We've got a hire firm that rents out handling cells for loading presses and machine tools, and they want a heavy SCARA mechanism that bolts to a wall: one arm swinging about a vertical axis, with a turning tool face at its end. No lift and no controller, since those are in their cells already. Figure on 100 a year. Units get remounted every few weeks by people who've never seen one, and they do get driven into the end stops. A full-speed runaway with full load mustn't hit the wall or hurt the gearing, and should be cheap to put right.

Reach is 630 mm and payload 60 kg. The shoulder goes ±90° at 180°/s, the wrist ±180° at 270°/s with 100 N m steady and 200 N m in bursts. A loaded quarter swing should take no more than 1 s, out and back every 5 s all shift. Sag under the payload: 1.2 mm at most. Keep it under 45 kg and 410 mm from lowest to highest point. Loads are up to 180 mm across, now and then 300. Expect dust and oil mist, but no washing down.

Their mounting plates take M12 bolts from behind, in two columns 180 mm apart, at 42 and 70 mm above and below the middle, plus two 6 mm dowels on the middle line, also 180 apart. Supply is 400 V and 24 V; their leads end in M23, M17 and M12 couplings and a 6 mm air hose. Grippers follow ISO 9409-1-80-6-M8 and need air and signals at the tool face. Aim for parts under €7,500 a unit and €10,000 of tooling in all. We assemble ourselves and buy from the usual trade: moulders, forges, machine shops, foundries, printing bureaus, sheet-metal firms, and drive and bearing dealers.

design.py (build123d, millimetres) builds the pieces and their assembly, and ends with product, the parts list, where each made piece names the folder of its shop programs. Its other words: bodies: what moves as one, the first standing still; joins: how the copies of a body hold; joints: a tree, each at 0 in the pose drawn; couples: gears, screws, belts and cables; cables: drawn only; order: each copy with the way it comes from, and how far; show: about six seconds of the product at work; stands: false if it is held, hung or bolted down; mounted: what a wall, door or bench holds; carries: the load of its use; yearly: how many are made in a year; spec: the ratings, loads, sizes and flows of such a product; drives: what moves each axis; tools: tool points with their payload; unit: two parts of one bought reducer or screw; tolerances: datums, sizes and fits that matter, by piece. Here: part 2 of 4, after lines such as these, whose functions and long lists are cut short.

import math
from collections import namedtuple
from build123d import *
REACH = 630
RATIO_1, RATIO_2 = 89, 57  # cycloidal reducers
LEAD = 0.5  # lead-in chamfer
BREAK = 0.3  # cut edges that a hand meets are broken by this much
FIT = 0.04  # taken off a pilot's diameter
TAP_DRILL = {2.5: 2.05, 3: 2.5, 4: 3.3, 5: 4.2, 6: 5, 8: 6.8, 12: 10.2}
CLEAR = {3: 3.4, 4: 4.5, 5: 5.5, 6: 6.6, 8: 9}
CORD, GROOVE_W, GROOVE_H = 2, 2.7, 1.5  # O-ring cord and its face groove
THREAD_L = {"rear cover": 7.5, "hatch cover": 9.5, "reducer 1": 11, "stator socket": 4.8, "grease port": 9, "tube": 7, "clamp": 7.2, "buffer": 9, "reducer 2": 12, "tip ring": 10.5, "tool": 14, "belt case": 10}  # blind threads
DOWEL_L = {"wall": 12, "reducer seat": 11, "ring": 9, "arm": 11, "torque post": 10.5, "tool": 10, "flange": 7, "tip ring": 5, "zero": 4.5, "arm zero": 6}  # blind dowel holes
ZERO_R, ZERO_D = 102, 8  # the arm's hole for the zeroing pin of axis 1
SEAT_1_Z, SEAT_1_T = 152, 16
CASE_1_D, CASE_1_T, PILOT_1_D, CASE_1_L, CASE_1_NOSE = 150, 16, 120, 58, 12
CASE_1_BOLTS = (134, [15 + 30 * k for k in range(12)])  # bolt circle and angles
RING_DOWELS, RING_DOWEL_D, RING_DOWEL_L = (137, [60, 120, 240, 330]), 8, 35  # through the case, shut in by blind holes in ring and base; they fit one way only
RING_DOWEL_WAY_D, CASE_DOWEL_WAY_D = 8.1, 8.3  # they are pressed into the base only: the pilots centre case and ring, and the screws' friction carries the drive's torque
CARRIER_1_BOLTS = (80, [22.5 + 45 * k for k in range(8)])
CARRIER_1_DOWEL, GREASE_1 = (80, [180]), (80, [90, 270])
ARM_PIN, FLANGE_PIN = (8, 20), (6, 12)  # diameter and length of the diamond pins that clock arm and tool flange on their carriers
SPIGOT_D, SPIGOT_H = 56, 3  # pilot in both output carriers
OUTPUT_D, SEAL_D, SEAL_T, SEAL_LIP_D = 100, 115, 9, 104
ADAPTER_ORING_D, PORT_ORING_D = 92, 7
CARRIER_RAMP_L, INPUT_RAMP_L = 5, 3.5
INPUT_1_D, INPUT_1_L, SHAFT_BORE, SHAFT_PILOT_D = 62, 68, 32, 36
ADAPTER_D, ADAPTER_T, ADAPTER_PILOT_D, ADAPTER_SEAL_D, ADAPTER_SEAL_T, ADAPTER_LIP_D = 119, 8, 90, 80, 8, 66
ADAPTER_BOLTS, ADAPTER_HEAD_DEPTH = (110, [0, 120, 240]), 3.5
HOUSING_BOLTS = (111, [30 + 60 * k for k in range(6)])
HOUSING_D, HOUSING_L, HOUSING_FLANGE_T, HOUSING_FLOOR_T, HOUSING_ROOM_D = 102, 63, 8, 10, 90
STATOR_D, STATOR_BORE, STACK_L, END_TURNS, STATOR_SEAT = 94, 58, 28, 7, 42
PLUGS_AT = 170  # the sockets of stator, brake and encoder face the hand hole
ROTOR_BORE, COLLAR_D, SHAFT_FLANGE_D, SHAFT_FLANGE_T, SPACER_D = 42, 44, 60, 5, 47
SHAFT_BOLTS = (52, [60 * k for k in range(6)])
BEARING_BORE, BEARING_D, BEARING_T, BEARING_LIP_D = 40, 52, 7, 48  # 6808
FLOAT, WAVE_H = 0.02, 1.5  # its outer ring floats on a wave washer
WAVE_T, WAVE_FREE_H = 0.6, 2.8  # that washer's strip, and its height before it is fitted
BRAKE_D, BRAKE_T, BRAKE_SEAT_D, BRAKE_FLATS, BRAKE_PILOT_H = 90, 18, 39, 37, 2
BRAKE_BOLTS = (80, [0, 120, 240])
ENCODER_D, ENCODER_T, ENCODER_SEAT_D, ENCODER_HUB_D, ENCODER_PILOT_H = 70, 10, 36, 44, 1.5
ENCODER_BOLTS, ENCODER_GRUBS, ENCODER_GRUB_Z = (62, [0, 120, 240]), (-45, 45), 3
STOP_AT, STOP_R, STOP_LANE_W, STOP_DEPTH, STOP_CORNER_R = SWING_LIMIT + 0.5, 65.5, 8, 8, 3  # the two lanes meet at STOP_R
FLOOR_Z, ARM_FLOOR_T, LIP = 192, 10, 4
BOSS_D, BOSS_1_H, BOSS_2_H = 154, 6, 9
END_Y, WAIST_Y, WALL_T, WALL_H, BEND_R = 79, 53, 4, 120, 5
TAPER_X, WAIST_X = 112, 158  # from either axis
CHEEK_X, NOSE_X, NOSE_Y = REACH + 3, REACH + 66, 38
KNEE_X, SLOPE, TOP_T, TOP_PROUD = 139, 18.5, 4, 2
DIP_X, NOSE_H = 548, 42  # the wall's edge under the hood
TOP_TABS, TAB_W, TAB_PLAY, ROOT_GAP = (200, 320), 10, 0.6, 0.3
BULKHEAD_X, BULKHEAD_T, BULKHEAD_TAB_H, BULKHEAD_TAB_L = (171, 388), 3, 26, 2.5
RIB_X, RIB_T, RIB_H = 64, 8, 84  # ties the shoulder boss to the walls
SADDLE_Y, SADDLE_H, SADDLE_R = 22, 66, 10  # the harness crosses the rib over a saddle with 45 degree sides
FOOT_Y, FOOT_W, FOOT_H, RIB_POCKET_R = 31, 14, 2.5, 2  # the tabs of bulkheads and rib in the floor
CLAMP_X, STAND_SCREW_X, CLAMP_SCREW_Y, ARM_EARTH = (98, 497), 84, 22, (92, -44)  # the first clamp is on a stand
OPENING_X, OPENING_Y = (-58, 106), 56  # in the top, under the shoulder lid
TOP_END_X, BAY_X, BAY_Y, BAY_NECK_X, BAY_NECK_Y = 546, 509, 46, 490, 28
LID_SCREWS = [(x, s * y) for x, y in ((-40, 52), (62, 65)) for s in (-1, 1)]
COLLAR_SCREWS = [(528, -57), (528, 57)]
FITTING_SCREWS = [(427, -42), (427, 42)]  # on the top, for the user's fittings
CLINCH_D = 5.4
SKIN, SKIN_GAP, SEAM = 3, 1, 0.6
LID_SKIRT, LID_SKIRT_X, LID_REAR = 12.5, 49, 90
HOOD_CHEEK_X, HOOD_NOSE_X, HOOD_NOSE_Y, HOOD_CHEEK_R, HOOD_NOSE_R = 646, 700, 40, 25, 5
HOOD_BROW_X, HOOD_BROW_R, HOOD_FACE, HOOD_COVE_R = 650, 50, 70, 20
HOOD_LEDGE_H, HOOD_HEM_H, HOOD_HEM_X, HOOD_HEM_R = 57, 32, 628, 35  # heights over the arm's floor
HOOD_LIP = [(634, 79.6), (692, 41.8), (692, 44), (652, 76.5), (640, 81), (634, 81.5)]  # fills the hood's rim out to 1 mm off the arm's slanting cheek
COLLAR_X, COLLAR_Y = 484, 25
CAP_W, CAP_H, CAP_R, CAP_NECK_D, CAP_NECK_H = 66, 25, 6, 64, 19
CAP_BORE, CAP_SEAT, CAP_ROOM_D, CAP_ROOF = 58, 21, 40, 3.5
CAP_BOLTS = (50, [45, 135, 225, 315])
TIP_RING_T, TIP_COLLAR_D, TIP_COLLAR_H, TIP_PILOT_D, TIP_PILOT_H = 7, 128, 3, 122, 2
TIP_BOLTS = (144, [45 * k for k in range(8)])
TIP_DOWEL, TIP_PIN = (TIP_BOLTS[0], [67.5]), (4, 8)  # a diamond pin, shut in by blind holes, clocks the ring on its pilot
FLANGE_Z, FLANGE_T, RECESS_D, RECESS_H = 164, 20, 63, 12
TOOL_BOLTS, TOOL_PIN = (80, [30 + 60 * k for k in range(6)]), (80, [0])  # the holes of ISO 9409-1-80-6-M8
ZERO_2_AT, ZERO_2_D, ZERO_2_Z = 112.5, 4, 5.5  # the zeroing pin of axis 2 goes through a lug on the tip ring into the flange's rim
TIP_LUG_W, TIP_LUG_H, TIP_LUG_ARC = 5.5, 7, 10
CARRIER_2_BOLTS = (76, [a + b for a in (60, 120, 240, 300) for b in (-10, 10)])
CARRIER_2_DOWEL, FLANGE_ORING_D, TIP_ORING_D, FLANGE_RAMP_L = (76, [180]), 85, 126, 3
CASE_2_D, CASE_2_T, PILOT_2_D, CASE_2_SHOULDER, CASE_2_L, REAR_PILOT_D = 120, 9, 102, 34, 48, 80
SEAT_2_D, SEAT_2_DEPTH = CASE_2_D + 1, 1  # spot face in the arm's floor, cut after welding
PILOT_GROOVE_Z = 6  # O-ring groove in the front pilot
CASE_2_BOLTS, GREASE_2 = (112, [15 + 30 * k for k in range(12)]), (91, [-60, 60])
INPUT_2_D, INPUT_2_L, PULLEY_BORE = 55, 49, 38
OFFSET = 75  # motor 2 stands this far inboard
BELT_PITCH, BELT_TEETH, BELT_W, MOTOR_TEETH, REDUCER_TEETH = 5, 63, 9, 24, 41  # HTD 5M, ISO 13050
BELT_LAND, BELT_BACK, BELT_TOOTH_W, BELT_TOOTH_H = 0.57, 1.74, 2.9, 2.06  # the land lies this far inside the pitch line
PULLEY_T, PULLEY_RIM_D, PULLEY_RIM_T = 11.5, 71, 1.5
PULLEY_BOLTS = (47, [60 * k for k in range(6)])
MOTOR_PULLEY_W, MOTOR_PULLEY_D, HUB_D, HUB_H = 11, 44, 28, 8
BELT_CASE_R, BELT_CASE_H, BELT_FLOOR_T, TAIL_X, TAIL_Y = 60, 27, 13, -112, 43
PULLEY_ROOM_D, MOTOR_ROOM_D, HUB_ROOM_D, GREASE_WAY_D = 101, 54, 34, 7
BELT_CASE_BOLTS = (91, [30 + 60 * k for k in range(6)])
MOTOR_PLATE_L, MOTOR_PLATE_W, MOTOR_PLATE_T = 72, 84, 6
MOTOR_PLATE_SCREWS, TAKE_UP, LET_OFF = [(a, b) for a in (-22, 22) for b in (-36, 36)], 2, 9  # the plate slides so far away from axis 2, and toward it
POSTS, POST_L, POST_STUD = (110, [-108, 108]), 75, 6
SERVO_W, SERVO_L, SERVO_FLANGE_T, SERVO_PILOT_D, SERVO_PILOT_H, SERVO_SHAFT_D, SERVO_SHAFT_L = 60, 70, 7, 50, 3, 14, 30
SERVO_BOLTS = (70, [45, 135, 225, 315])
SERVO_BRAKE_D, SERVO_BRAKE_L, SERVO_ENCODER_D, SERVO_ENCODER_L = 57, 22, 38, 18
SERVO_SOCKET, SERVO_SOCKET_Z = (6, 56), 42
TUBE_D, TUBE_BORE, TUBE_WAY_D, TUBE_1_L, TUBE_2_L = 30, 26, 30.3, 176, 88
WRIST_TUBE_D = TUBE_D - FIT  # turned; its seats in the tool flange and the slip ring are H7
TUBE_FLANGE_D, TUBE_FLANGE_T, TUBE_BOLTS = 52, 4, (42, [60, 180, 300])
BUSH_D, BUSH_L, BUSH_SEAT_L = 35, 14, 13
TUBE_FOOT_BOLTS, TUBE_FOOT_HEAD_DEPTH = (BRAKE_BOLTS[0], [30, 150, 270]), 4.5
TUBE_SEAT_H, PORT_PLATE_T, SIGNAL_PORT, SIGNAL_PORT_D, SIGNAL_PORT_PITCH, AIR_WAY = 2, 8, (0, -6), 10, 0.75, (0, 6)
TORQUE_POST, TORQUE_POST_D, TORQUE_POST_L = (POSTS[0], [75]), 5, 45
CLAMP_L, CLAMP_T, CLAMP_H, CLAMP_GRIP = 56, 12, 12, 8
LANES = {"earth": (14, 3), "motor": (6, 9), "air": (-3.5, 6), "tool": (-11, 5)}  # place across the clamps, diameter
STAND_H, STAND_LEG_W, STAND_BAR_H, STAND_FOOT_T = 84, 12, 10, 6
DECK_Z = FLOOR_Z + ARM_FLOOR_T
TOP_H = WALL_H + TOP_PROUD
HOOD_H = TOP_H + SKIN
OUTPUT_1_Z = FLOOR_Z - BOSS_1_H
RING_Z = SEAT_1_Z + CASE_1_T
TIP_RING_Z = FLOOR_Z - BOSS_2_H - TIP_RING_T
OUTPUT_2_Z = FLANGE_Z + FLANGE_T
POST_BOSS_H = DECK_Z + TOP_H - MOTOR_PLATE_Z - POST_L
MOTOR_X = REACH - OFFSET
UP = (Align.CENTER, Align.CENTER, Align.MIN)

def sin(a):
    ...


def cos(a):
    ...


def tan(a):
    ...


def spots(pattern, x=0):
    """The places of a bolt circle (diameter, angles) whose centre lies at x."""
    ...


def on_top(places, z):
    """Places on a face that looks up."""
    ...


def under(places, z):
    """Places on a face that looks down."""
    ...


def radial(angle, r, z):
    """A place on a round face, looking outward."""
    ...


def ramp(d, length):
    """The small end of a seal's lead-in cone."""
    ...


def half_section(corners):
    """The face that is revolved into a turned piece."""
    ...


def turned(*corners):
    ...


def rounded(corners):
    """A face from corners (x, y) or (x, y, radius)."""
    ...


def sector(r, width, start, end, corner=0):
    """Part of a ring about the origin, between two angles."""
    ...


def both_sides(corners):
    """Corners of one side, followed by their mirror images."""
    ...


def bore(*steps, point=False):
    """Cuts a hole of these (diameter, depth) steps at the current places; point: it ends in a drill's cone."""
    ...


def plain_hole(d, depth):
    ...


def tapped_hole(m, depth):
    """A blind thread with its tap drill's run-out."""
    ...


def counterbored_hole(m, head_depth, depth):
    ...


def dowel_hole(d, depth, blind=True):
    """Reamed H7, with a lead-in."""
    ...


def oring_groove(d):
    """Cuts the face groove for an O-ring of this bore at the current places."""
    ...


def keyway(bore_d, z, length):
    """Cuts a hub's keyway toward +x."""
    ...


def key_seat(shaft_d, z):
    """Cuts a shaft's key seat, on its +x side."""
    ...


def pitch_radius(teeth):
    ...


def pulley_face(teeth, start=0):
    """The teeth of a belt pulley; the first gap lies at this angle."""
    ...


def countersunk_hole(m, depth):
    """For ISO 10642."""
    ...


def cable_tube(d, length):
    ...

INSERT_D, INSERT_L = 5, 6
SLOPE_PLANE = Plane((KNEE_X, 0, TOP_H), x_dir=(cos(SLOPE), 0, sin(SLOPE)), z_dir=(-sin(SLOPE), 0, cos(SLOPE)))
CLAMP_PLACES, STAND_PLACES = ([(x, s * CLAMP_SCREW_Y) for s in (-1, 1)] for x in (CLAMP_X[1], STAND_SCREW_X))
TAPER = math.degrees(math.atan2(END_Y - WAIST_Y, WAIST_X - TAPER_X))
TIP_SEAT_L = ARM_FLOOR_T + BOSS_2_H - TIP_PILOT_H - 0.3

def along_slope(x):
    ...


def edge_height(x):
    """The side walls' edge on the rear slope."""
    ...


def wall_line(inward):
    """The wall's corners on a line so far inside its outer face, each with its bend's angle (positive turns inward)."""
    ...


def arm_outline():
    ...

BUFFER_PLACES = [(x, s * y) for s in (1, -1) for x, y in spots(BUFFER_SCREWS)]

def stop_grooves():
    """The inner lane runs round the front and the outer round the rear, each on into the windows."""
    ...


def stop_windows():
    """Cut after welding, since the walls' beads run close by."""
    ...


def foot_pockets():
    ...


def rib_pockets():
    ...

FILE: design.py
def make_arm_floor():
    boss_1, boss_2 = -ARM_FLOOR_T - BOSS_1_H, -ARM_FLOOR_T - BOSS_2_H
    with BuildPart() as floor:
        extrude(arm_outline(), amount=-ARM_FLOOR_T)
        with Locations((0, 0, boss_1)):
            Cylinder(BOSS_D / 2, BOSS_1_H, align=UP)
        with Locations((REACH, 0, boss_2)):
            Cylinder(BOSS_D / 2, BOSS_2_H, align=UP)
        # Shoulder: pilot, seat for the bush, bolts, dowel, grease ports, the stop's lanes and windows
        revolve(half_section([(0, boss_1), (0, boss_1 - SPIGOT_H), (SPIGOT_D - FIT, boss_1 - SPIGOT_H, LEAD), (SPIGOT_D - FIT, boss_1)]), Axis.Z)
        bore((BUSH_D + 1, 0), (BUSH_D, LEAD), (BUSH_D, SPIGOT_H - boss_1))
        with Locations(on_top(spots(CARRIER_1_BOLTS), 0)):
            plain_hole(CLEAR[8], -boss_1)
        with Locations(on_top(spots(GREASE_1), 0)):
            bore((6, 0), (6, THREAD_L["grease port"]), (TAP_DRILL[6], THREAD_L["grease port"]), (TAP_DRILL[6], -boss_1))
        with Locations(on_top(spots(TUBE_BOLTS), 0)):
            tapped_hole(3, THREAD_L["tube"])
        with Locations(under(spots(CARRIER_1_DOWEL), boss_1)):
            dowel_hole(ARM_PIN[0], DOWEL_L["arm"])
        with Locations(under(spots(GREASE_1), boss_1)):
            plain_hole(PORT_ORING_D + 2 * CORD, GROOVE_H)
        extrude([Plane.XY.offset(boss_1) * groove for groove in stop_grooves()], amount=STOP_DEPTH, dir=(0, 0, 1), mode=Mode.SUBTRACT)
        extrude(stop_windows(), amount=boss_1, mode=Mode.SUBTRACT)
        with Locations(on_top(BUFFER_PLACES, 0)):
            tapped_hole(4, THREAD_L["buffer"])
        # Tip: reducer seat H7, the tip ring's register, dowel and O-ring groove
        with Locations((REACH, 0, 0)):
            bore((SEAT_2_D, 0), (SEAT_2_D, SEAT_2_DEPTH), (PILOT_2_D + 2, SEAT_2_DEPTH), (PILOT_2_D, SEAT_2_DEPTH + 1),
                 (PILOT_2_D, TIP_SEAT_L), (TIP_PILOT_D, TIP_SEAT_L), (TIP_PILOT_D, -boss_2 - LEAD), (TIP_PILOT_D + 1, -boss_2))
        with Locations(on_top(spots(CASE_2_BOLTS, REACH), -SEAT_2_DEPTH)):
            tapped_hole(5, THREAD_L["reducer 2"])
        with Locations(under([(REACH, 0)], boss_2)):
            oring_groove(TIP_ORING_D)
        with Locations(under(spots(TIP_BOLTS, REACH), boss_2)):
            tapped_hole(5, THREAD_L["tip ring"])
        with Locations(under(spots(TIP_DOWEL, REACH), boss_2)):
            dowel_hole(TIP_PIN[0], DOWEL_L["tip ring"])
        # Hole for the zeroing pin, blind to keep oil mist out
        with Locations(under([(ZERO_R, 0)], -ARM_FLOOR_T)):
            dowel_hole(ZERO_D, DOWEL_L["arm zero"])
        # Threads for clamp, stand and earth screw, pockets for the feet of rib and bulkheads
        with Locations(on_top([*CLAMP_PLACES, *STAND_PLACES, ARM_EARTH], 0)):
            tapped_hole(4, THREAD_L["clamp"])
        extrude([*foot_pockets().faces(), *rib_pockets().faces()], amount=FOOT_H + LEAD, dir=(0, 0, -1), mode=Mode.SUBTRACT)
    return floor.part


def make_left_wall():
    """Rolled round the shoulder and bent six times; its edges are cut square to the sheet."""
    outer = [(x, y, BEND_R + WALL_T * (turn > 0)) if abs(turn) > 1 else (x, y) for x, y, turn in wall_line(0)]
    inner = [(x, y, BEND_R + WALL_T * (turn < 0)) if abs(turn) > 1 else (x, y) for x, y, turn in wall_line(WALL_T)]
    middle = END_Y - WALL_T / 2
    with BuildPart() as wall:
        with BuildSketch():
            Circle(END_Y)
            Circle(END_Y - WALL_T, mode=Mode.SUBTRACT)
            Rectangle(END_Y + 1, END_Y + 1, align=(Align.MAX, Align.MIN), mode=Mode.INTERSECT)
            add(rounded(outer + inner[::-1]))
        extrude(amount=WALL_H)
        # The rear slope: along the side and across the taper
        with BuildSketch(Plane.XZ.offset(-END_Y - 1)):
            add(rounded([(0, edge_height(0)), (TAPER_X, edge_height(TAPER_X)), (TAPER_X, TOP_H), (0, TOP_H)]))
        extrude(amount=10, mode=Mode.SUBTRACT)
        x, y, _ = wall_line(WALL_T / 2)[1]
        with BuildSketch(Plane((x, y, 0), x_dir=(cos(TAPER), -sin(TAPER), 0), z_dir=(-sin(TAPER), -cos(TAPER), 0))):
            add(rounded([(-8, edge_height(x - 8 * cos(TAPER))), (40, edge_height(x + 40 * cos(TAPER))), (-8, TOP_H + 5)]))
        extrude(amount=5, both=True, mode=Mode.SUBTRACT)
        # The dip under the hood, notches for the top's tabs, slots for the bulkheads
        with BuildSketch(Plane.XZ):
            add(rounded([(DIP_X, WALL_H), (DIP_X + WALL_H - NOSE_H, NOSE_H, 10), (NOSE_X + 1, NOSE_H), (NOSE_X + 1, WALL_H)]))
            with Locations([(x, WALL_H) for x in TOP_TABS]):
                Rectangle(TAB_W + TAB_PLAY, 2 * (TOP_T - TOP_PROUD))
            with Locations([(x, WALL_H / 2) for x in BULKHEAD_X]):
                Rectangle(BULKHEAD_T + TAB_PLAY, BULKHEAD_TAB_H + TAB_PLAY)
        extrude(amount=END_Y + 1, both=True, mode=Mode.SUBTRACT)
        # The outer edges are broken; the slope round the shoulder lies under the lid's skirt
        skin = rounded(outer + [(0, 0)]).outer_wire()
        chamfer([e for e in wall.edges() if e.bounding_box().min.Z > 1 and e.center().X > 1 and e.center().Y > 1 and skin.distance_to((e.center().X, e.center().Y, 0)) < 0.01], BREAK)
        gates = []
        for a in range(90, 190, 9):
            z = edge_height(middle * cos(a))
            gates.append(Wire.make_polygon([(r * cos(a), r * sin(a), h) for r, h in ((middle - 5, z), (middle + 5, z), (middle + 5, TOP_H), (middle - 5, TOP_H))]))
        add(Solid.make_loft(gates), mode=Mode.SUBTRACT)
    return wall.part


def make_right_wall():
    with BuildPart() as wall:
        add(make_left_wall().mirror(Plane.XZ))
    return wall.part


FOOT = [(FOOT_Y - FOOT_W / 2, 0), (FOOT_Y - FOOT_W / 2, -FOOT_H), (FOOT_Y + FOOT_W / 2, -FOOT_H), (FOOT_Y + FOOT_W / 2, 0)]
ARCH = [(20, 24, 10), (20, 0), *FOOT]  # cable way and foot


def left_and_right(side):
    return rounded(side + [(-c[0], *c[1:]) for c in reversed(side)])


def rib_blank():
    y = END_Y - WALL_T
    with BuildSketch() as blank:
        add(left_and_right([*FOOT, (y - 4, 0), (y, 4), (y, RIB_H), (SADDLE_Y + RIB_H - SADDLE_H, RIB_H), (SADDLE_Y, SADDLE_H, SADDLE_R)]))
    return blank.sketch


def make_shoulder_rib():
    with BuildPart() as rib:
        extrude(rib_blank(), amount=RIB_T)
    return rib.part


def bulkhead_blank():
    """Stiffens the box."""
    y, tab, top = WAIST_Y - WALL_T, BULKHEAD_TAB_H / 2, TOP_H - TOP_T
    side = [*ARCH, (y - 4, 0), (y, 4), (y, WALL_H / 2 - tab), (y + BULKHEAD_TAB_L, WALL_H / 2 - tab), (y + BULKHEAD_TAB_L, WALL_H / 2 + tab),
            (y, WALL_H / 2 + tab), (y, top - 4), (y - 4, top)]
    with BuildSketch() as blank:
        add(left_and_right(side))
        with Locations((0, 70)):
            RectangleRounded(56, 56, 14, mode=Mode.SUBTRACT)
    return blank.sketch


def make_bulkhead():
    with BuildPart() as bulkhead:
        extrude(bulkhead_blank(), amount=BULKHEAD_T)
    return bulkhead.part


KNEE_SETBACK = (BEND_R + TOP_T) * tan(SLOPE / 2)
KNEE_Y = END_Y - WALL_T - (KNEE_X + KNEE_SETBACK - wall_line(WALL_T)[1][0]) * tan(TAPER) - ROOT_GAP


def top_rear_blank():
    """The sloping part of the top, in its own plane; x counts from the knee."""
    y, centre = END_Y - WALL_T - ROOT_GAP, along_slope(0)
    on_end = lambda a: (centre - y / cos(SLOPE) * sin(a), y * cos(a))
    corner, rear, front = along_slope(wall_line(WALL_T)[1][0] - 2), along_slope(OPENING_X[0]), along_slope(OPENING_X[1])
    with BuildSketch() as blank:
        with BuildLine():
            Polyline(both_sides([(centre, y), (corner, y), (-KNEE_SETBACK - 1, KNEE_Y + 1), (-KNEE_SETBACK, KNEE_Y)]))
            for a in (0, 60, 120):
                ThreePointArc(on_end(a), on_end(a + 30), on_end(a + 60))
        make_face()
        add(rounded(both_sides([(rear, OPENING_Y, 50), (front, OPENING_Y, 30)])), mode=Mode.SUBTRACT)
        with Locations([(along_slope(a), b) for a, b in LID_SCREWS]):
            Circle(CLINCH_D / 2, mode=Mode.SUBTRACT)
    return blank.sketch


def top_front_blank():
    """The level part of the top."""
    _, _, waist, flare, shoulder = [(x, y) for x, y, _ in wall_line(WALL_T + ROOT_GAP)[:5]]
    with BuildSketch() as blank:
        add(rounded(both_sides([(KNEE_X + KNEE_SETBACK, KNEE_Y), (*waist, 8), (*flare, 8), (*shoulder, 4), (TOP_END_X, shoulder[1]), (TOP_END_X, BAY_Y, 4),
                                (BAY_X, BAY_Y, 8), (BAY_X, BAY_NECK_Y, 4), (BAY_NECK_X, BAY_NECK_Y, 4)])))
        with Locations([(x, 0) for x in TOP_TABS]):
            Rectangle(TAB_W, 2 * WAIST_Y)
        with Locations(COLLAR_SCREWS + FITTING_SCREWS):
            Circle(CLINCH_D / 2, mode=Mode.SUBTRACT)
    return blank.sketch


def make_arm_top():
    with BuildPart() as top:
        extrude(Plane.XY.offset(TOP_H) * top_front_blank(), amount=TOP_T, dir=(0, 0, -1))
        extrude(SLOPE_PLANE * top_rear_blank(), amount=TOP_T, dir=-SLOPE_PLANE.z_dir)
        outline = [e for f in top.faces() if f.normal_at().Z > 0.9 for e in f.outer_wire().edges()]
        chamfer([e for e in outline if math.hypot(e.center().X - KNEE_X, e.center().Y) > BEND_R], BREAK)
        with BuildSketch(Plane.YZ.offset(KNEE_X + KNEE_SETBACK)):
            with Locations((0, TOP_H - TOP_T / 2)):
                Rectangle(2 * KNEE_Y, TOP_T)
        revolve(axis=Axis((KNEE_X + KNEE_SETBACK, 0, TOP_H - TOP_T - BEND_R), (0, -1, 0)), revolution_arc=SLOPE)
    return top.part


# ---- Covers
def make_shoulder_lid():
    """Lies on the rear slope; drawn in the slope's plane, x from the knee."""
    y, centre, end = END_Y + SKIN_GAP + SKIN, along_slope(0), along_slope(LID_SKIRT_X) - 3
    with BuildPart() as lid:
        with BuildSketch(Plane.XY.offset(SKIN)):
            with BuildLine():
                EllipticalCenterArc((centre, 0), LID_REAR, y, start_angle=90, arc_size=180)
                Line((centre, -y), (end, -y))
                ThreePointArc((end, -y), (end + y, 0), (end, y))
                Line((end, y), (centre, y))
            make_face()
        extrude(amount=SKIN + LID_SKIRT, dir=(0, 0, -1))
        fillet(lid.edges().group_by(Axis.Z)[-1], 2)
        with Locations((end, 0, 0)):
            Box(2 * y, 3 * y, LID_SKIRT, align=(Align.MIN, Align.CENTER, Align.MAX), mode=Mode.SUBTRACT)
        with BuildSketch():
            with Locations((centre, 0)):
                Ellipse((END_Y + SKIN_GAP) / cos(SLOPE), END_Y + SKIN_GAP)
                Rectangle(2 * y, 2 * (END_Y + SKIN_GAP), align=(Align.MIN, Align.CENTER))
        extrude(amount=2 * LID_SKIRT, dir=(-sin(SLOPE), 0, -cos(SLOPE)), mode=Mode.SUBTRACT)
        with Locations(on_top([(along_slope(a), b) for a, b in LID_SCREWS], SKIN)):
            plain_hole(CLEAR[4], SKIN)
    return lid.part


def hood_body(inward):
    """The hood's outside, or the room so far inside it."""
    y, top, ledge = END_Y + SKIN_GAP + SKIN - inward, HOOD_H - inward, HOOD_LEDGE_H - inward
    cheek = math.degrees(math.atan2(END_Y + SKIN_GAP + SKIN - HOOD_NOSE_Y, HOOD_NOSE_X - HOOD_CHEEK_X))
    brow_x = HOOD_BROW_X - inward * tan(HOOD_FACE / 2)
    rear = COLLAR_X - 10 - inward
    with BuildPart() as body:
        with BuildSketch():
            add(rounded(both_sides([(rear, y), (HOOD_CHEEK_X - inward * tan(cheek / 2), y, HOOD_CHEEK_R - inward),
                                    (HOOD_NOSE_X - inward, HOOD_NOSE_Y - inward * tan(45 - cheek / 2), HOOD_NOSE_R - inward)])))
        extrude(amount=HOOD_H + 1)
        with BuildSketch(Plane.XZ):
            add(rounded([(rear, 0), (rear, top), (brow_x, top, HOOD_BROW_R - inward), (brow_x + (top - ledge) / tan(HOOD_FACE), ledge, HOOD_COVE_R + inward),
                         (HOOD_NOSE_X + 5, ledge), (HOOD_NOSE_X + 5, 0)]))
        extrude(amount=y + 1, both=True, mode=Mode.INTERSECT)
        if not inward:
            fillet([e for e in body.edges() if e.bounding_box().min.Z > 1 and e.center().X > rear + 1 and (abs(e.center().Y) > 1 or e.center().X > HOOD_NOSE_X - 1)], 2.5)
    return body.part


def hood_shell():
    """Hood and collar before they are parted at the motor's axis."""
    with BuildPart() as shell:
        add(hood_body(0))
        add(hood_body(SKIN), mode=Mode.SUBTRACT)
        with BuildSketch(Plane.XZ):
            add(rounded([(COLLAR_X - 20, -1), (COLLAR_X - 20, TOP_H), (HOOD_HEM_X - TOP_H + HOOD_HEM_H, TOP_H), (HOOD_HEM_X, HOOD_HEM_H, HOOD_HEM_R),
                         (HOOD_NOSE_X + 5, HOOD_HEM_H), (HOOD_NOSE_X + 5, -1)]))
        extrude(amount=2 * END_Y, both=True, mode=Mode.SUBTRACT)
        with Locations((MOTOR_X, 0, HOOD_H)):
            plain_hole(CAP_NECK_D + 2 * SKIN_GAP, SKIN)
    return shell.part


def make_hood():
    with BuildPart() as hood:
        add(hood_shell())
        split(bisect_by=Plane.YZ.offset(MOTOR_X + SEAM / 2), keep=Keep.TOP)
        # Tongues under the collar, feet on the walls' edge and bosses on the posts
        with Locations([(MOTOR_X + 1, s * 52, TOP_H - 2.5) for s in (-1, 1)]):
            Box(12, 30, 2.5, align=UP)
        with Locations([(HOOD_NOSE_X - SKIN - 2, s * 28, NOSE_H) for s in (-1, 1)]):
            Box(5, 3, HOOD_LEDGE_H - NOSE_H - 1, align=UP)
        # A lip inside each cheek, for the foam strip
        extrude([Plane.XY.offset(HOOD_HEM_H + 2) * rounded([(x, s * y) for x, y in HOOD_LIP]) for s in (1, -1)], amount=NOSE_H - HOOD_HEM_H - 2)
        with Locations(on_top(spots(POSTS, REACH), TOP_H - POST_BOSS_H)):
            Cylinder(5, POST_BOSS_H + 1, align=UP)
        with Locations(on_top(spots(POSTS, REACH), HOOD_H)):
            plain_hole(CLEAR[4], SKIN + POST_BOSS_H)
    return hood.part


def make_hood_collar():
    y, corner = END_Y + SKIN_GAP + SKIN, HOOD_HEM_X - TOP_H + HOOD_HEM_H
    with BuildPart() as collar:
        add(hood_shell())
        with BuildSketch():
            add(rounded(both_sides([(COLLAR_X, COLLAR_Y, 20), (corner - 1, y + 1), (MOTOR_X - SEAM / 2, y + 1)])))
        extrude(amount=HOOD_H + 1, mode=Mode.INTERSECT)
        with Locations(on_top(COLLAR_SCREWS, HOOD_H)):
            plain_hole(CLEAR[4], SKIN)
    return collar.part


CAP_TOP = CAP_NECK_H + CAP_H
CAP_HEAD_DEPTH = 3.5


def make_motor_cap():
    """Covers motor 2's brake and encoder; it comes off for the encoder's service port."""
    with BuildPart() as cap:
        with BuildSketch(Plane.XY.offset(CAP_NECK_H)):
            RectangleRounded(CAP_W, CAP_W, CAP_R)
        extrude(amount=CAP_H)
        Cylinder(CAP_NECK_D / 2, CAP_NECK_H, align=UP)
        with Locations(under([(0, 0)], 0)):
            bore((CAP_BORE + 1, 0), (CAP_BORE, LEAD), (CAP_BORE, CAP_SEAT), (CAP_ROOM_D, CAP_SEAT), (CAP_ROOM_D, CAP_TOP - CAP_ROOF))
        with Locations(on_top(spots(CAP_BOLTS), CAP_TOP)):
            counterbored_hole(3, CAP_HEAD_DEPTH, CAP_TOP - CAP_SEAT)
    return cap.part


# ---- Axis 2
TIP_LUG_R = (TIP_COLLAR_D - TIP_LUG_W) / 2


def make_tip_ring():
    """Holds the blue output seal, and the lug for the zeroing pin."""
    top, seat = TIP_RING_T + TIP_PILOT_H, SEAL_T - TIP_COLLAR_H
    with BuildPart() as ring:
        revolve(half_section([(SEAL_D, -TIP_COLLAR_H, LEAD), (TIP_COLLAR_D, -TIP_COLLAR_H), (TIP_COLLAR_D, 0), (BOSS_D, 0, LEAD), (BOSS_D, TIP_RING_T, LEAD),
                              (TIP_PILOT_D - FIT, TIP_RING_T), (TIP_PILOT_D - FIT, top, LEAD), (SEAL_LIP_D, top, LEAD), (SEAL_LIP_D, seat), (SEAL_D, seat)]), Axis.Z)
        with Locations(on_top(spots(TIP_BOLTS), TIP_RING_T)):
            plain_hole(CLEAR[5], TIP_RING_T)
        with Locations(on_top(spots(TIP_DOWEL), TIP_RING_T)):
            plain_hole(TIP_PIN[0], DOWEL_L["tip ring"])
        extrude(Plane.XY.offset(-TIP_COLLAR_H) * sector(TIP_LUG_R, TIP_LUG_W, ZERO_2_AT - TIP_LUG_ARC / 2, ZERO_2_AT + TIP_LUG_ARC / 2), amount=-TIP_LUG_H)
        with Locations(radial(ZERO_2_AT, TIP_COLLAR_D / 2, FLANGE_Z + ZERO_2_Z - TIP_RING_Z)):
            plain_hole(ZERO_2_D, TIP_LUG_W + 1)
    return ring.part


FLANGE_HEAD_DEPTH = 7


def make_tool_flange():
    """Tool face with the holes of ISO 9409-1-80-6-M8. Its bore is 63 H7, not that standard's 50: a tool centres on a 63 spigot up to 7 long, or on the ground 100 h8 rim. It enters its seal from the air side."""
    top = FLANGE_T + SPIGOT_H
    with BuildPart() as flange:
        revolve(half_section([(RECESS_D, 0, LEAD), (OUTPUT_D, 0, 1), (OUTPUT_D, FLANGE_T - FLANGE_RAMP_L), (ramp(OUTPUT_D, FLANGE_RAMP_L), FLANGE_T), (SPIGOT_D - FIT, FLANGE_T), (SPIGOT_D - FIT, top, LEAD),
                              (TUBE_D, top, LEAD), (TUBE_D, RECESS_H + TUBE_SEAT_H), (TUBE_BORE, RECESS_H + TUBE_SEAT_H), (TUBE_BORE, RECESS_H, LEAD), (RECESS_D, RECESS_H)]), Axis.Z)
        with Locations(under(spots(TOOL_BOLTS), 0)):
            tapped_hole(8, THREAD_L["tool"])
        with Locations(under(spots(TOOL_PIN), 0)):
            dowel_hole(8, DOWEL_L["tool"])
        with Locations(under(spots(CARRIER_2_BOLTS), 0)):
            counterbored_hole(5, FLANGE_HEAD_DEPTH, FLANGE_T)
        with Locations(under(spots(TUBE_BOLTS), RECESS_H)):
            tapped_hole(3, THREAD_L["tube"])
        with Locations(on_top(spots(CARRIER_2_DOWEL), FLANGE_T)):
            dowel_hole(FLANGE_PIN[0], DOWEL_L["flange"])
        with Locations((0, 0, FLANGE_T)):
            oring_groove(FLANGE_ORING_D)
        with Locations(radial(ZERO_2_AT, OUTPUT_D / 2, ZERO_2_Z)):
            plain_hole(ZERO_2_D, DOWEL_L["zero"])
    return flange.part


def make_wrist_tube():
    """Stands in the tool flange and carries the slip ring; the lines inside turn with it"""
    return cable_tube(WRIST_TUBE_D, TUBE_2_L)


def make_port_plate():
    """Carries the tool's two ports flush. The slip ring's coiled lead and hose are drawn out under the flange and plugged to it; then it is screwed into the recess"""
    boss, top = TUBE_BORE - 0.4, PORT_PLATE_T - TUBE_FLANGE_T
    with BuildPart() as plate:
        revolve(half_section([(0, -TUBE_FLANGE_T), (TUBE_FLANGE_D, -TUBE_FLANGE_T, 0.3), (TUBE_FLANGE_D, 0), (boss, 0), (boss, top, LEAD), (0, top)]), Axis.Z)
        with Locations(under(spots(TUBE_BOLTS), -TUBE_FLANGE_T)):
            countersunk_hole(3, TUBE_FLANGE_T)
        with Locations((*SIGNAL_PORT, top)):
            plain_hole(SIGNAL_PORT_D, PORT_PLATE_T)
        with Locations((*AIR_WAY, top)):
            plain_hole(5, PORT_PLATE_T)
    return plate.part


def belt_case_outline():
    with BuildSketch() as plan:
        Circle(BELT_CASE_R)
        add(rounded(both_sides([(TAIL_X, TAIL_Y, 8), (0, TAIL_Y)])))
        fillet([v for v in plan.vertices() if -BELT_CASE_R < v.X < 0], 12)
    return plan.sketch


def belt_room():
    with BuildSketch() as plan:
        Circle(PULLEY_ROOM_D / 2)
        add(rounded(both_sides([(-OFFSET - TAKE_UP - MOTOR_ROOM_D / 2, MOTOR_ROOM_D / 2 - 5, 20), (0, PULLEY_RIM_D / 2 + 3)])))
        fillet([v for v in plan.vertices() if -PULLEY_ROOM_D / 2 < v.X < 0], 3)
    return plan.sketch


def hub_room():
    with BuildSketch() as plan:
        with Locations((-OFFSET + (LET_OFF - TAKE_UP) / 2, 0)):
            SlotCenterToCenter(LET_OFF + TAKE_UP, HUB_ROOM_D)
    return plan.sketch

BELT_CASE_THREADS = [(a - OFFSET, b) for a, b in MOTOR_PLATE_SCREWS] + spots(POSTS)
BELT_CASE_HEAD_DEPTH = 4.5


def make_belt_case():
    """Dry tray for the belt, piloted on reducer 2; the motor plate slides on its rim"""
    with BuildPart() as case:
        extrude(belt_case_outline(), amount=BELT_CASE_H)
        extrude(Plane.XY.offset(BELT_FLOOR_T) * belt_room(), amount=BELT_CASE_H, mode=Mode.SUBTRACT)
        extrude(hub_room(), amount=BELT_FLOOR_T, mode=Mode.SUBTRACT)
        with Locations(under([(0, 0)], 0)):
            bore((REAR_PILOT_D + 2, 0), (REAR_PILOT_D, 1), (REAR_PILOT_D, BELT_FLOOR_T))
        with Locations(on_top(spots(BELT_CASE_BOLTS), BELT_FLOOR_T)):
            counterbored_hole(4, BELT_CASE_HEAD_DEPTH, BELT_FLOOR_T)
        with Locations(on_top(spots(GREASE_2), BELT_FLOOR_T)):
            plain_hole(GREASE_WAY_D, BELT_FLOOR_T)
        with Locations(on_top(BELT_CASE_THREADS, BELT_CASE_H)):
            tapped_hole(4, THREAD_L["belt case"])
        with Locations(on_top(spots(TORQUE_POST), BELT_CASE_H)):
            dowel_hole(TORQUE_POST_D, DOWEL_L["torque post"])
    return case.part


def motor_plate_slots():
    with BuildSketch() as slots:
        with Locations([(a + (TAKE_UP - LET_OFF) / 2, b) for a, b in MOTOR_PLATE_SCREWS]):
            SlotCenterToCenter(TAKE_UP + LET_OFF, CLEAR[4])
    return slots.sketch


def make_motor_plate():
    """Exchangeable adapter for motor 2. It is pulled back with 130 N and screwed down; slid forward, it lets the motor out with its pulley"""
    with BuildPart() as plate:
        with BuildSketch():
            RectangleRounded(MOTOR_PLATE_L, MOTOR_PLATE_W, 5)
            add(motor_plate_slots(), mode=Mode.SUBTRACT)
        extrude(amount=MOTOR_PLATE_T)
        with Locations((0, 0, MOTOR_PLATE_T)):
            bore((SERVO_PILOT_D + 1, 0), (SERVO_PILOT_D, LEAD), (SERVO_PILOT_D, MOTOR_PLATE_T))
        with Locations(on_top(spots(SERVO_BOLTS), MOTOR_PLATE_T)):
            plain_hole(5, MOTOR_PLATE_T)
    return plate.part


def make_reducer_pulley():
    """Bolted to the input of reducer 2; it has no upper rim, so that the belt goes on from above"""
    with BuildPart() as pulley:
        Cylinder(PULLEY_RIM_D / 2, PULLEY_RIM_T, align=UP)
        extrude(pulley_face(REDUCER_TEETH), amount=PULLEY_T)
        with Locations(under([(0, 0)], 0)):
            bore((PULLEY_BORE + 1, 0), (PULLEY_BORE, LEAD), (PULLEY_BORE, PULLEY_T))
        with Locations(on_top(spots(PULLEY_BOLTS), PULLEY_T)):
            plain_hole(CLEAR[4], PULLEY_T)
    return pulley.part


def make_cable_clamp():
    """One channel for each line, lower than the line so that it grips"""
    with BuildPart() as clamp:
        with BuildSketch():
            RectangleRounded(CLAMP_T, CLAMP_L, 3)
        extrude(amount=CLAMP_H)
        with BuildSketch(Plane.YZ):
            for y, d in LANES.values():
                with Locations((y, 0)):
                    SlotOverall(2 * (0.9 * d - 0.2), d, rotation=90)
        extrude(amount=CLAMP_T, both=True, mode=Mode.SUBTRACT)
        with Locations(on_top([(0, -CLAMP_SCREW_Y), (0, CLAMP_SCREW_Y)], CLAMP_H)):
            counterbored_hole(4, CLAMP_H - CLAMP_GRIP, CLAMP_H)
    return clamp.part


STAND_INSERTS = [(CLAMP_X[0], y) for _, y in STAND_PLACES]


def make_clamp_stand():
    """Holds the arm's first clamp so high that the harness comes to it from axis 1 in one wide bend; drawn in the arm's frame"""
    x, toe = CLAMP_X[0], STAND_SCREW_X - STAND_LEG_W / 2
    front, back = x + CLAMP_T / 2, x - CLAMP_T / 2
    with BuildPart() as stand:
        with BuildSketch(Plane.XZ):
            add(rounded([(toe, 0), (front, 0), (front, STAND_H), (back, STAND_H), (back, STAND_FOOT_T, 3), (toe, STAND_FOOT_T, 1.5)]))
        extrude(amount=CLAMP_L / 2, both=True)
        with BuildSketch(Plane.YZ):
            RectangleRounded(CLAMP_L - 2 * STAND_LEG_W, 2 * (STAND_H - STAND_BAR_H), 10)
        extrude(amount=front, mode=Mode.SUBTRACT)
        with Locations(on_top(STAND_PLACES, STAND_FOOT_T)):
            plain_hole(CLEAR[4], STAND_FOOT_T)
        with Locations(on_top(STAND_INSERTS, STAND_H)):
            plain_hole(INSERT_D, INSERT_L + 2)
    return stand.part


# ---- Bought units at their catalogue sizes; the reducers' z counts inward from the output face
PLAY = 0.1  # between the fixed and the turning parts of a unit, on the diameter
ECCENTRIC = 0.6
BEARINGS_1, BEARING_1 = (14, 43), (86, 104, 9)  # where the main bearings lie; bore, outside, width
BEARINGS_2, BEARING_2 = (9.5,), (74, 94, 10)
DISCS_1, DISCS_2, DISC_T = (24.5, 33.5), (21, 30), 8
POSTS_1, POSTS_2 = (68, [60 * k for k in range(6)]), (55, [60 * k for k in range(6)])
JOURNAL_1_D, JOURNAL_2_D, PIN_RING_1_D, PIN_RING_2_D = 45, 40, 100, 72
INNER_SEAL_1_D, INNER_SEAL_2_D, INNER_SEAL_Z, INNER_SEAL_T = 55, 52, 5, 7  # between carrier and input: they keep the grease out of the hollow shafts
REAR_SEAL_D, REAR_SEAL_T = 70, 8  # on the input of reducer 2


def bearing_ring(size, outer):
    """One ring of a rolling bearing; the row of rolling elements is a bead on the inner one"""
    bore_d, outside, width = size
    pitch, depth = (bore_d + outside) / 2, (outside - bore_d) / 2
    with BuildPart() as ring:
        a, b = (pitch + depth / 3, outside) if outer else (bore_d, pitch - depth / 3)
        revolve(half_section([(a, 0, 0.3), (b, 0, 0.3), (b, width, 0.3), (a, width, 0.3)]), Axis.Z)
        with Locations((0, 0, width / 2)):
            Torus(pitch / 2, 0.3 * depth + outer * PLAY / 4, mode=Mode.SUBTRACT if outer else Mode.ADD)
    return ring.part


def cycloid_disc(ring_d, lobes, journal_d, posts, post_d):
    radius = ring_d / 2 - 2 * ECCENTRIC - 0.2
    at = lambda a, lift: (ECCENTRIC + (radius + lift) * cos(a), (radius + lift) * sin(a))
    step = 180 / lobes
    with BuildPart() as disc:
        with BuildSketch():
            with BuildLine():
                for k in range(2 * lobes):
                    ThreePointArc(at(k * step, 0), at((k + 0.5) * step, ECCENTRIC * (-1) ** k * 0.7), at((k + 1) * step, 0))
            make_face()
            with Locations((ECCENTRIC, 0)):
                Circle(journal_d / 2 + ECCENTRIC + PLAY, mode=Mode.SUBTRACT)
                with Locations(spots(posts)):
                    Circle(post_d / 2 + ECCENTRIC, mode=Mode.SUBTRACT)
        extrude(amount=DISC_T)
    return disc.part


def make_reducer_1_case():
    top, seat, (near, far) = OUTPUT_1_Z - RING_Z, OUTPUT_1_Z - SEAT_1_Z, BEARINGS_1
    race, width = BEARING_1[1:]
    with BuildPart() as case:
        revolve(half_section([(race, CASE_1_NOSE), (PILOT_1_D - FIT, CASE_1_NOSE, LEAD), (PILOT_1_D - FIT, top), (CASE_1_D, top, LEAD), (CASE_1_D, seat, LEAD), (PILOT_1_D - FIT, seat),
                              (PILOT_1_D - FIT, CASE_1_L, LEAD), (ADAPTER_PILOT_D, CASE_1_L, LEAD), (ADAPTER_PILOT_D, far + width + 1), (race - 4, far + width + 1), (race - 4, far + width),
                              (race, far + width), (race, far), (PIN_RING_1_D, far), (PIN_RING_1_D, near + width), (race, near + width)]), Axis.Z)
        with Locations(on_top(spots(CASE_1_BOLTS), seat)):
            plain_hole(CLEAR[6], CASE_1_T)
        with Locations(on_top([(x, -y) for x, y in spots(RING_DOWELS)], seat)):
            dowel_hole(CASE_DOWEL_WAY_D, CASE_1_T, blind=False)
        with Locations(on_top(spots(HOUSING_BOLTS), CASE_1_L)):
            plain_hole(4, 12)
        with Locations(on_top(spots(ADAPTER_BOLTS), CASE_1_L)):
            plain_hole(3, 9)
    return case.part


def carrier_bore(way, seal_d):
    """The corners of a carrier's bore, from the journal out to the pilot."""
    seat = INNER_SEAL_Z + INNER_SEAL_T
    return [(way, seat + 1), (seal_d - 2, seat + 1), (seal_d - 2, seat), (seal_d, seat), (seal_d, SPIGOT_H + 1), (SPIGOT_D, SPIGOT_H + 1)]


def make_reducer_1_carrier():
    (near, far), (hub, _, width), way = BEARINGS_1, BEARING_1, JOURNAL_1_D + PLAY
    with BuildPart() as carrier:
        revolve(half_section([(SPIGOT_D, 0, LEAD), (ramp(OUTPUT_D, CARRIER_RAMP_L), 0), (OUTPUT_D, CARRIER_RAMP_L), (OUTPUT_D, near - LEAD), (hub + 4, near - LEAD), (hub + 4, near), (hub, near), (hub, near + width),
                              (way, near + width), *carrier_bore(way, INNER_SEAL_1_D)]), Axis.Z)
        revolve(half_section([(way, far), (hub, far), (hub, far + width), (way, far + width)]), Axis.Z)
        with Locations(on_top(spots(POSTS_1), near + width)):
            Cylinder(7, far - near - width, align=UP)
        with Locations(under(spots(CARRIER_1_BOLTS), 0)):
            plain_hole(8, 13)
        with Locations(under(spots(CARRIER_1_DOWEL), 0)):
            dowel_hole(ARM_PIN[0], 10.5, blind=False)
        with Locations(under(spots(GREASE_1), 0)):
            plain_hole(4, near + width)
    return carrier.part


def make_reducer_1_input():
    neck = BEARINGS_1[1] + BEARING_1[2] + PLAY
    with BuildPart() as shaft:
        revolve(half_section([(SHAFT_BORE, SPIGOT_H + 1), (ramp(JOURNAL_1_D, INPUT_RAMP_L), SPIGOT_H + 1), (JOURNAL_1_D, SPIGOT_H + 1 + INPUT_RAMP_L), (JOURNAL_1_D, neck), (INPUT_1_D, neck),
                              (INPUT_1_D, INPUT_1_L - INPUT_RAMP_L), (ramp(INPUT_1_D, INPUT_RAMP_L), INPUT_1_L), (SHAFT_PILOT_D, INPUT_1_L, LEAD),
                              (SHAFT_PILOT_D, INPUT_1_L - SPIGOT_H - LEAD), (SHAFT_BORE, INPUT_1_L - SPIGOT_H - LEAD)]), Axis.Z)
        with Locations(on_top(spots(SHAFT_BOLTS), INPUT_1_L)):
            plain_hole(4, 10)
    return shaft.part


def make_reducer_1_disc():
    return cycloid_disc(PIN_RING_1_D, RATIO_1, JOURNAL_1_D, POSTS_1, 14)


def make_reducer_1_outer_ring():
    return bearing_ring(BEARING_1, True)


def make_reducer_1_inner_ring():
    return bearing_ring(BEARING_1, False)


def make_reducer_2_case():
    seat, race, back = DECK_Z - SEAT_2_DEPTH - OUTPUT_2_Z, BEARING_2[1], BEARINGS_2[0] + BEARING_2[2]
    pilot, rear, root, lip = PILOT_2_D - FIT, REAR_PILOT_D - FIT, PILOT_2_D - 2 * GROOVE_H, CASE_2_L - REAR_SEAL_T
    groove = [(pilot, PILOT_GROOVE_Z), (root, PILOT_GROOVE_Z), (root, PILOT_GROOVE_Z + GROOVE_W), (pilot, PILOT_GROOVE_Z + GROOVE_W)]
    with BuildPart() as case:
        revolve(half_section([(race, 4), (pilot, 4, LEAD), *groove, (pilot, seat), (CASE_2_D, seat, LEAD), (CASE_2_D, seat + CASE_2_T, LEAD), (PILOT_2_D, seat + CASE_2_T),
                              (PILOT_2_D, CASE_2_SHOULDER, LEAD), (rear, CASE_2_SHOULDER), (rear, CASE_2_L, LEAD), (REAR_SEAL_D, CASE_2_L), (REAR_SEAL_D, lip), (INPUT_2_D + PLAY, lip),
                              (INPUT_2_D + PLAY, lip - 1), (PIN_RING_2_D, lip - 1), (PIN_RING_2_D, DISCS_2[0]), (race - 5, DISCS_2[0]), (race - 5, back), (race, back)]), Axis.Z)
        with Locations(on_top(spots(CASE_2_BOLTS), seat + CASE_2_T)):
            plain_hole(CLEAR[5], CASE_2_T)
        with Locations(on_top(spots(BELT_CASE_BOLTS), CASE_2_SHOULDER)):
            plain_hole(4, 10)
        with Locations(on_top(spots(GREASE_2), CASE_2_SHOULDER)):
            bore((6, 0), (6, 7), (TAP_DRILL[6], 7), (TAP_DRILL[6], CASE_2_SHOULDER - back))
    return case.part


def make_reducer_2_carrier():
    near, (hub, race, width), way = BEARINGS_2[0], BEARING_2, JOURNAL_2_D + PLAY
    with BuildPart() as carrier:
        revolve(half_section([(SPIGOT_D, 0, LEAD), (race - 1, 0, LEAD), (race - 1, near - 0.3), (hub + 5, near - 0.3), (hub + 5, near), (hub, near), (hub, near + width),
                              (way, near + width), *carrier_bore(way, INNER_SEAL_2_D)]), Axis.Z)
        with Locations(on_top(spots(POSTS_2), near + width)):
            Cylinder(3.5, DISCS_2[1] + DISC_T - near - width, align=UP)
        with Locations(under(spots(CARRIER_2_BOLTS), 0)):
            plain_hole(5, 8.6)
        with Locations(under(spots(CARRIER_2_DOWEL), 0)):
            dowel_hole(FLANGE_PIN[0], 7, blind=False)
    return carrier.part


def make_reducer_2_input():
    neck = DISCS_2[1] + DISC_T + PLAY
    with BuildPart() as shaft:
        revolve(half_section([(SHAFT_BORE, SPIGOT_H + 1), (ramp(JOURNAL_2_D, INPUT_RAMP_L), SPIGOT_H + 1), (JOURNAL_2_D, SPIGOT_H + 1 + INPUT_RAMP_L), (JOURNAL_2_D, neck), (INPUT_2_D, neck),
                              (INPUT_2_D, INPUT_2_L, LEAD), (PULLEY_BORE - FIT, INPUT_2_L), (PULLEY_BORE - FIT, INPUT_2_L + 4, LEAD), (SHAFT_BORE, INPUT_2_L + 4)]), Axis.Z)
        with Locations(on_top(spots(PULLEY_BOLTS), INPUT_2_L)):
            plain_hole(4, 9.5)
    return shaft.part


def make_reducer_2_disc():
    return cycloid_disc(PIN_RING_2_D, RATIO_2, JOURNAL_2_D, POSTS_2, 7)


def make_reducer_2_outer_ring():
    return bearing_ring(BEARING_2, True)


def make_reducer_2_inner_ring():
    return bearing_ring(BEARING_2, False)


def make_foot_bearing_outer_ring():
    return bearing_ring((BEARING_BORE, BEARING_D, BEARING_T), True)


def make_foot_bearing_inner_ring():
    return bearing_ring((BEARING_BORE, BEARING_D, BEARING_T), False)


def make_wave_washer():
    """Four waves, pressed down from their free height; drawn 0.2 higher than the gap that it sits in."""
    wire, outside = WAVE_T, BEARING_D - 0.4
    rise = (WAVE_H + 0.2 - wire) / 2
    wave = [(outside / 16 * k, WAVE_H / 2 + rise * cos(90 * k / 2)) for k in range(-9, 10)]
    with BuildPart() as washer:
        with BuildSketch(Plane.XZ):
            with BuildLine():
                upper, lower = (Spline([(x, z + s * wire / 2) for x, z in wave]) for s in (1, -1))
                Line(upper @ 0, lower @ 0)
                Line(upper @ 1, lower @ 1)
            make_face()
        extrude(amount=outside, both=True)
        Cylinder(outside / 2, 4 * WAVE_H, mode=Mode.INTERSECT)
        Cylinder(BEARING_LIP_D / 2, 4 * WAVE_H, mode=Mode.SUBTRACT)
    return washer.part


def make_shoulder_stator():
    d, coil, top = STATOR_D, HOUSING_ROOM_D - 3, STACK_L + END_TURNS
    return turned((STATOR_BORE, 0), (STATOR_BORE + 6, 0), (STATOR_BORE + 6, -END_TURNS, 2), (coil, -END_TURNS, 2), (coil, 0), (d, 0, LEAD), (d, STACK_L, LEAD), (coil, STACK_L),
                  (coil, top, 2), (STATOR_BORE + 6, top, 2), (STATOR_BORE + 6, STACK_L), (STATOR_BORE, STACK_L))


def make_shoulder_rotor():
    with BuildPart() as rotor:
        revolve(half_section([(ROTOR_BORE, 0, LEAD), (STATOR_BORE - 1.4, 0, LEAD), (STATOR_BORE - 1.4, STACK_L, LEAD), (ROTOR_BORE, STACK_L, 0.3)]), Axis.Z)
        keyway(ROTOR_BORE, 0, STACK_L)
    return rotor.part


BRAKE_PORT_Z, ENCODER_PORT_Z = 5.5, 4.2


def make_brake_body():
    """Its rim is a pilot in the motor housing, and its back has a seat for the encoder."""
    with BuildPart() as body:
        revolve(half_section([(46.4, ENCODER_PILOT_H), (ENCODER_D, ENCODER_PILOT_H), (ENCODER_D, 0, 0.3), (BRAKE_D - FIT, 0, LEAD), (BRAKE_D - FIT, BRAKE_T, LEAD), (46.4, BRAKE_T),
                              (46.4, 14.1), (71, 14.1), (71, 9.9), (46.4, 9.9)]), Axis.Z)
        with Locations(on_top(spots(BRAKE_BOLTS), BRAKE_T)):
            plain_hole(CLEAR[4], BRAKE_T)
        with Locations(under(spots(ENCODER_BOLTS), ENCODER_PILOT_H)):
            plain_hole(3, 7)
        with Locations(under(spots(TUBE_FOOT_BOLTS), 0)):
            plain_hole(4, 9)
        with Locations(radial(PLUGS_AT, BRAKE_D / 2, BRAKE_PORT_Z)):
            keyed_pocket(BRAKE_NOSE_D)
    return body.part


def make_brake_disc():
    with BuildPart() as disc:
        revolve(half_section([(0, ENCODER_PILOT_H + 1), (46, ENCODER_PILOT_H + 1), (46, 10), (70, 10), (70, 14), (46, 14), (46, BRAKE_T - 0.5), (0, BRAKE_T - 0.5)]), Axis.Z)
        with BuildSketch():
            Circle(BRAKE_SEAT_D / 2)
            Rectangle(BRAKE_SEAT_D + 1, BRAKE_FLATS, mode=Mode.INTERSECT)
        extrude(amount=BRAKE_T, mode=Mode.SUBTRACT)
    return disc.part


def make_encoder_head():
    """Two holes in its side lead to the ring's set screws."""
    way = ENCODER_HUB_D + 0.4
    with BuildPart() as head:
        revolve(half_section([(way, 0), (ENCODER_D - FIT, 0, LEAD), (ENCODER_D - FIT, ENCODER_T, 0.3), (way, ENCODER_T), (way, 8.5), (55, 8.5), (55, 5.5), (way, 5.5)]), Axis.Z)
        with Locations(on_top(spots(ENCODER_BOLTS), ENCODER_T)):
            plain_hole(CLEAR[3], ENCODER_T)
        with Locations([radial(a, ENCODER_D / 2, ENCODER_GRUB_Z) for a in ENCODER_GRUBS]):
            plain_hole(CLEAR[3], (ENCODER_D - ENCODER_HUB_D) / 2)
        with Locations(radial(PLUGS_AT, ENCODER_D / 2, ENCODER_PORT_Z)):
            keyed_pocket(SIGNAL_NOSE_D)
    return head.part


def make_encoder_ring():
    hub = ENCODER_HUB_D
    with BuildPart() as ring:
        revolve(half_section([(ENCODER_SEAT_D, 0), (hub, 0), (hub, 6), (54, 6), (54, 8), (hub, 8), (hub, ENCODER_T), (ENCODER_SEAT_D, ENCODER_T, LEAD)]), Axis.Z)
        with Locations([radial(a, hub / 2, ENCODER_GRUB_Z) for a in ENCODER_GRUBS]):
            plain_hole(3, (hub - ENCODER_SEAT_D) / 2 + 1)
    return ring.part


SERVO_CORE = (10, 60)  # where the stator and the magnets lie
SERVO_KEY_Z, HUB_GRUB_Z = -17, -(MOTOR_PULLEY_W + HUB_H) / 2 - 1


def make_servo_case():
    with BuildPart() as case:
        with BuildSketch():
            RectangleRounded(SERVO_W, SERVO_W, 4)
        extrude(amount=SERVO_L)
        with BuildSketch(Plane.XY.offset(SERVO_FLANGE_T)):
            with Locations(spots((SERVO_BOLTS[0] + 14, SERVO_BOLTS[1]))):
                Circle(12)
        extrude(amount=SERVO_L, mode=Mode.SUBTRACT)
        revolve(half_section([(0, 0), (0, -SERVO_PILOT_H), (SERVO_PILOT_D - FIT, -SERVO_PILOT_H, LEAD), (SERVO_PILOT_D - FIT, 0)]), Axis.Z)
        with Locations((0, 0, SERVO_L)):
            top, bottom = (SERVO_L - z for z in SERVO_CORE[::-1])
            bore((SERVO_SHAFT_D + PLAY, 0), (SERVO_SHAFT_D + PLAY, top), (52, top), (52, bottom), (SERVO_SHAFT_D + PLAY, bottom), (SERVO_SHAFT_D + PLAY, SERVO_L + SERVO_PILOT_H))
        with Locations(on_top(spots(SERVO_BOLTS), SERVO_FLANGE_T)):
            plain_hole(CLEAR[5], SERVO_FLANGE_T)
        # Angled hybrid socket, facing down
        x, y = SERVO_SOCKET
        with Locations((x, (SERVO_W / 2 + y) / 2 - 1, SERVO_SOCKET_Z + 6)):
            Box(16, y - SERVO_W / 2 + 2, 16, align=UP)
        with Locations((x, y, SERVO_SOCKET_Z)):
            Cylinder(10, 23, align=UP)
        with Locations(under([SERVO_SOCKET], SERVO_SOCKET_Z)):
            keyed_pocket(PLUG_NOSE_D)
    return case.part


def make_servo_stator():
    return turned((31, SERVO_CORE[0]), (52, SERVO_CORE[0]), (52, SERVO_CORE[1]), (31, SERVO_CORE[1]))


def make_servo_rotor():
    low, high, end = SERVO_CORE[0] + PLAY, SERVO_CORE[1] - PLAY, SERVO_L + SERVO_BRAKE_L + 6
    with BuildPart() as rotor:
        revolve(half_section([(0, -SERVO_SHAFT_L), (SERVO_SHAFT_D - 0.01, -SERVO_SHAFT_L, LEAD), (SERVO_SHAFT_D - 0.01, low), (30, low), (30, high), (SERVO_SHAFT_D, high), (SERVO_SHAFT_D, end), (0, end)]), Axis.Z)
        key_seat(SERVO_SHAFT_D, SERVO_KEY_Z)
    return rotor.part


def make_servo_brake():
    with BuildPart() as brake:
        revolve(half_section([(SERVO_SHAFT_D + PLAY, 0), (SERVO_BRAKE_D, 0), (SERVO_BRAKE_D, SERVO_BRAKE_L, LEAD), (SERVO_SHAFT_D + PLAY, SERVO_BRAKE_L)]), Axis.Z)
        with Locations(on_top(spots(CAP_BOLTS), SERVO_BRAKE_L)):
            plain_hole(3, 8)
    return brake.part


def make_servo_encoder():
    return turned((SERVO_SHAFT_D + PLAY, 0), (SERVO_ENCODER_D, 0), (SERVO_ENCODER_D, SERVO_ENCODER_L, 1.5), (0, SERVO_ENCODER_L), (0, 7), (SERVO_SHAFT_D + PLAY, 7))


def make_motor_pulley():
    """With two rims, which guide the belt; z counts from the belt's middle."""
    half = MOTOR_PULLEY_W / 2
    foot = -half - 1 - HUB_H
    with BuildPart() as pulley:
        extrude(pulley_face(MOTOR_TEETH, 180 / MOTOR_TEETH), amount=half, both=True)
        with Locations((0, 0, half), (0, 0, -half - 1)):
            Cylinder(MOTOR_PULLEY_D / 2, 1, align=UP)
        with Locations((0, 0, foot)):
            Cylinder(HUB_D / 2, HUB_H, align=UP)
        with Locations((0, 0, half + 1)):
            bore((SERVO_SHAFT_D + 1, 0), (SERVO_SHAFT_D, LEAD), (SERVO_SHAFT_D, half + 1 - foot))
        keyway(SERVO_SHAFT_D, foot, half + 1 - foot)
        with Locations(radial(0, HUB_D / 2, HUB_GRUB_Z)):
            plain_hole(4, (HUB_D - SERVO_SHAFT_D) / 2)
    return pulley.part


BELT_RADII = pitch_radius(REDUCER_TEETH), pitch_radius(MOTOR_TEETH)
BELT_WRAP = 90 + math.degrees(math.asin((BELT_RADII[0] - BELT_RADII[1]) / OFFSET))  # half of it, round the larger pulley


def belt_outline(outward):
    """So far outside the pitch line."""
    large, small = (r + outward for r in BELT_RADII)
    a, b = (large * cos(BELT_WRAP), large * sin(BELT_WRAP)), (small * cos(BELT_WRAP) - OFFSET, small * sin(BELT_WRAP))
    with BuildSketch() as outline:
        with BuildLine():
            ThreePointArc((a[0], -a[1]), (large, 0), a)
            Line(a, b)
            ThreePointArc(b, (-OFFSET - small, 0), (b[0], -b[1]))
            Line((b[0], -b[1]), (a[0], -a[1]))
        make_face()
    return outline.sketch


def belt_tooth(k):
    """The place of the k-th tooth from the far side of the larger pulley, on the land and looking outward."""
    (large, small), span = BELT_RADII, OFFSET * sin(BELT_WRAP)
    s, wrap = abs(k) * BELT_PITCH, large * math.radians(BELT_WRAP)
    run = min(max(s - wrap, 0), span)
    angle = math.degrees(min(s, wrap) / large + max(s - wrap - span, 0) / small)
    x, r = (-OFFSET, small) if run == span else (0, large)
    place = (Pos(x, 0) * Rot(0, 0, angle) * Pos(r - BELT_LAND, run % span)).position
    return Pos(place.X, math.copysign(place.Y, k)) * Rot(0, 0, math.copysign(angle, k))


def make_belt():
    with BuildPart() as belt:
        with BuildSketch():
            add(belt_outline(BELT_BACK - BELT_LAND))
            add(belt_outline(-BELT_LAND), mode=Mode.SUBTRACT)
            with Locations([belt_tooth(k - BELT_TEETH // 2) * Pos(BELT_TOOTH_W / 2 + 0.2 - BELT_TOOTH_H, 0) for k in range(BELT_TEETH)]):
                SlotCenterToCenter(0.4, BELT_TOOTH_W)
        extrude(amount=BELT_W / 2, both=True)
    return belt.part
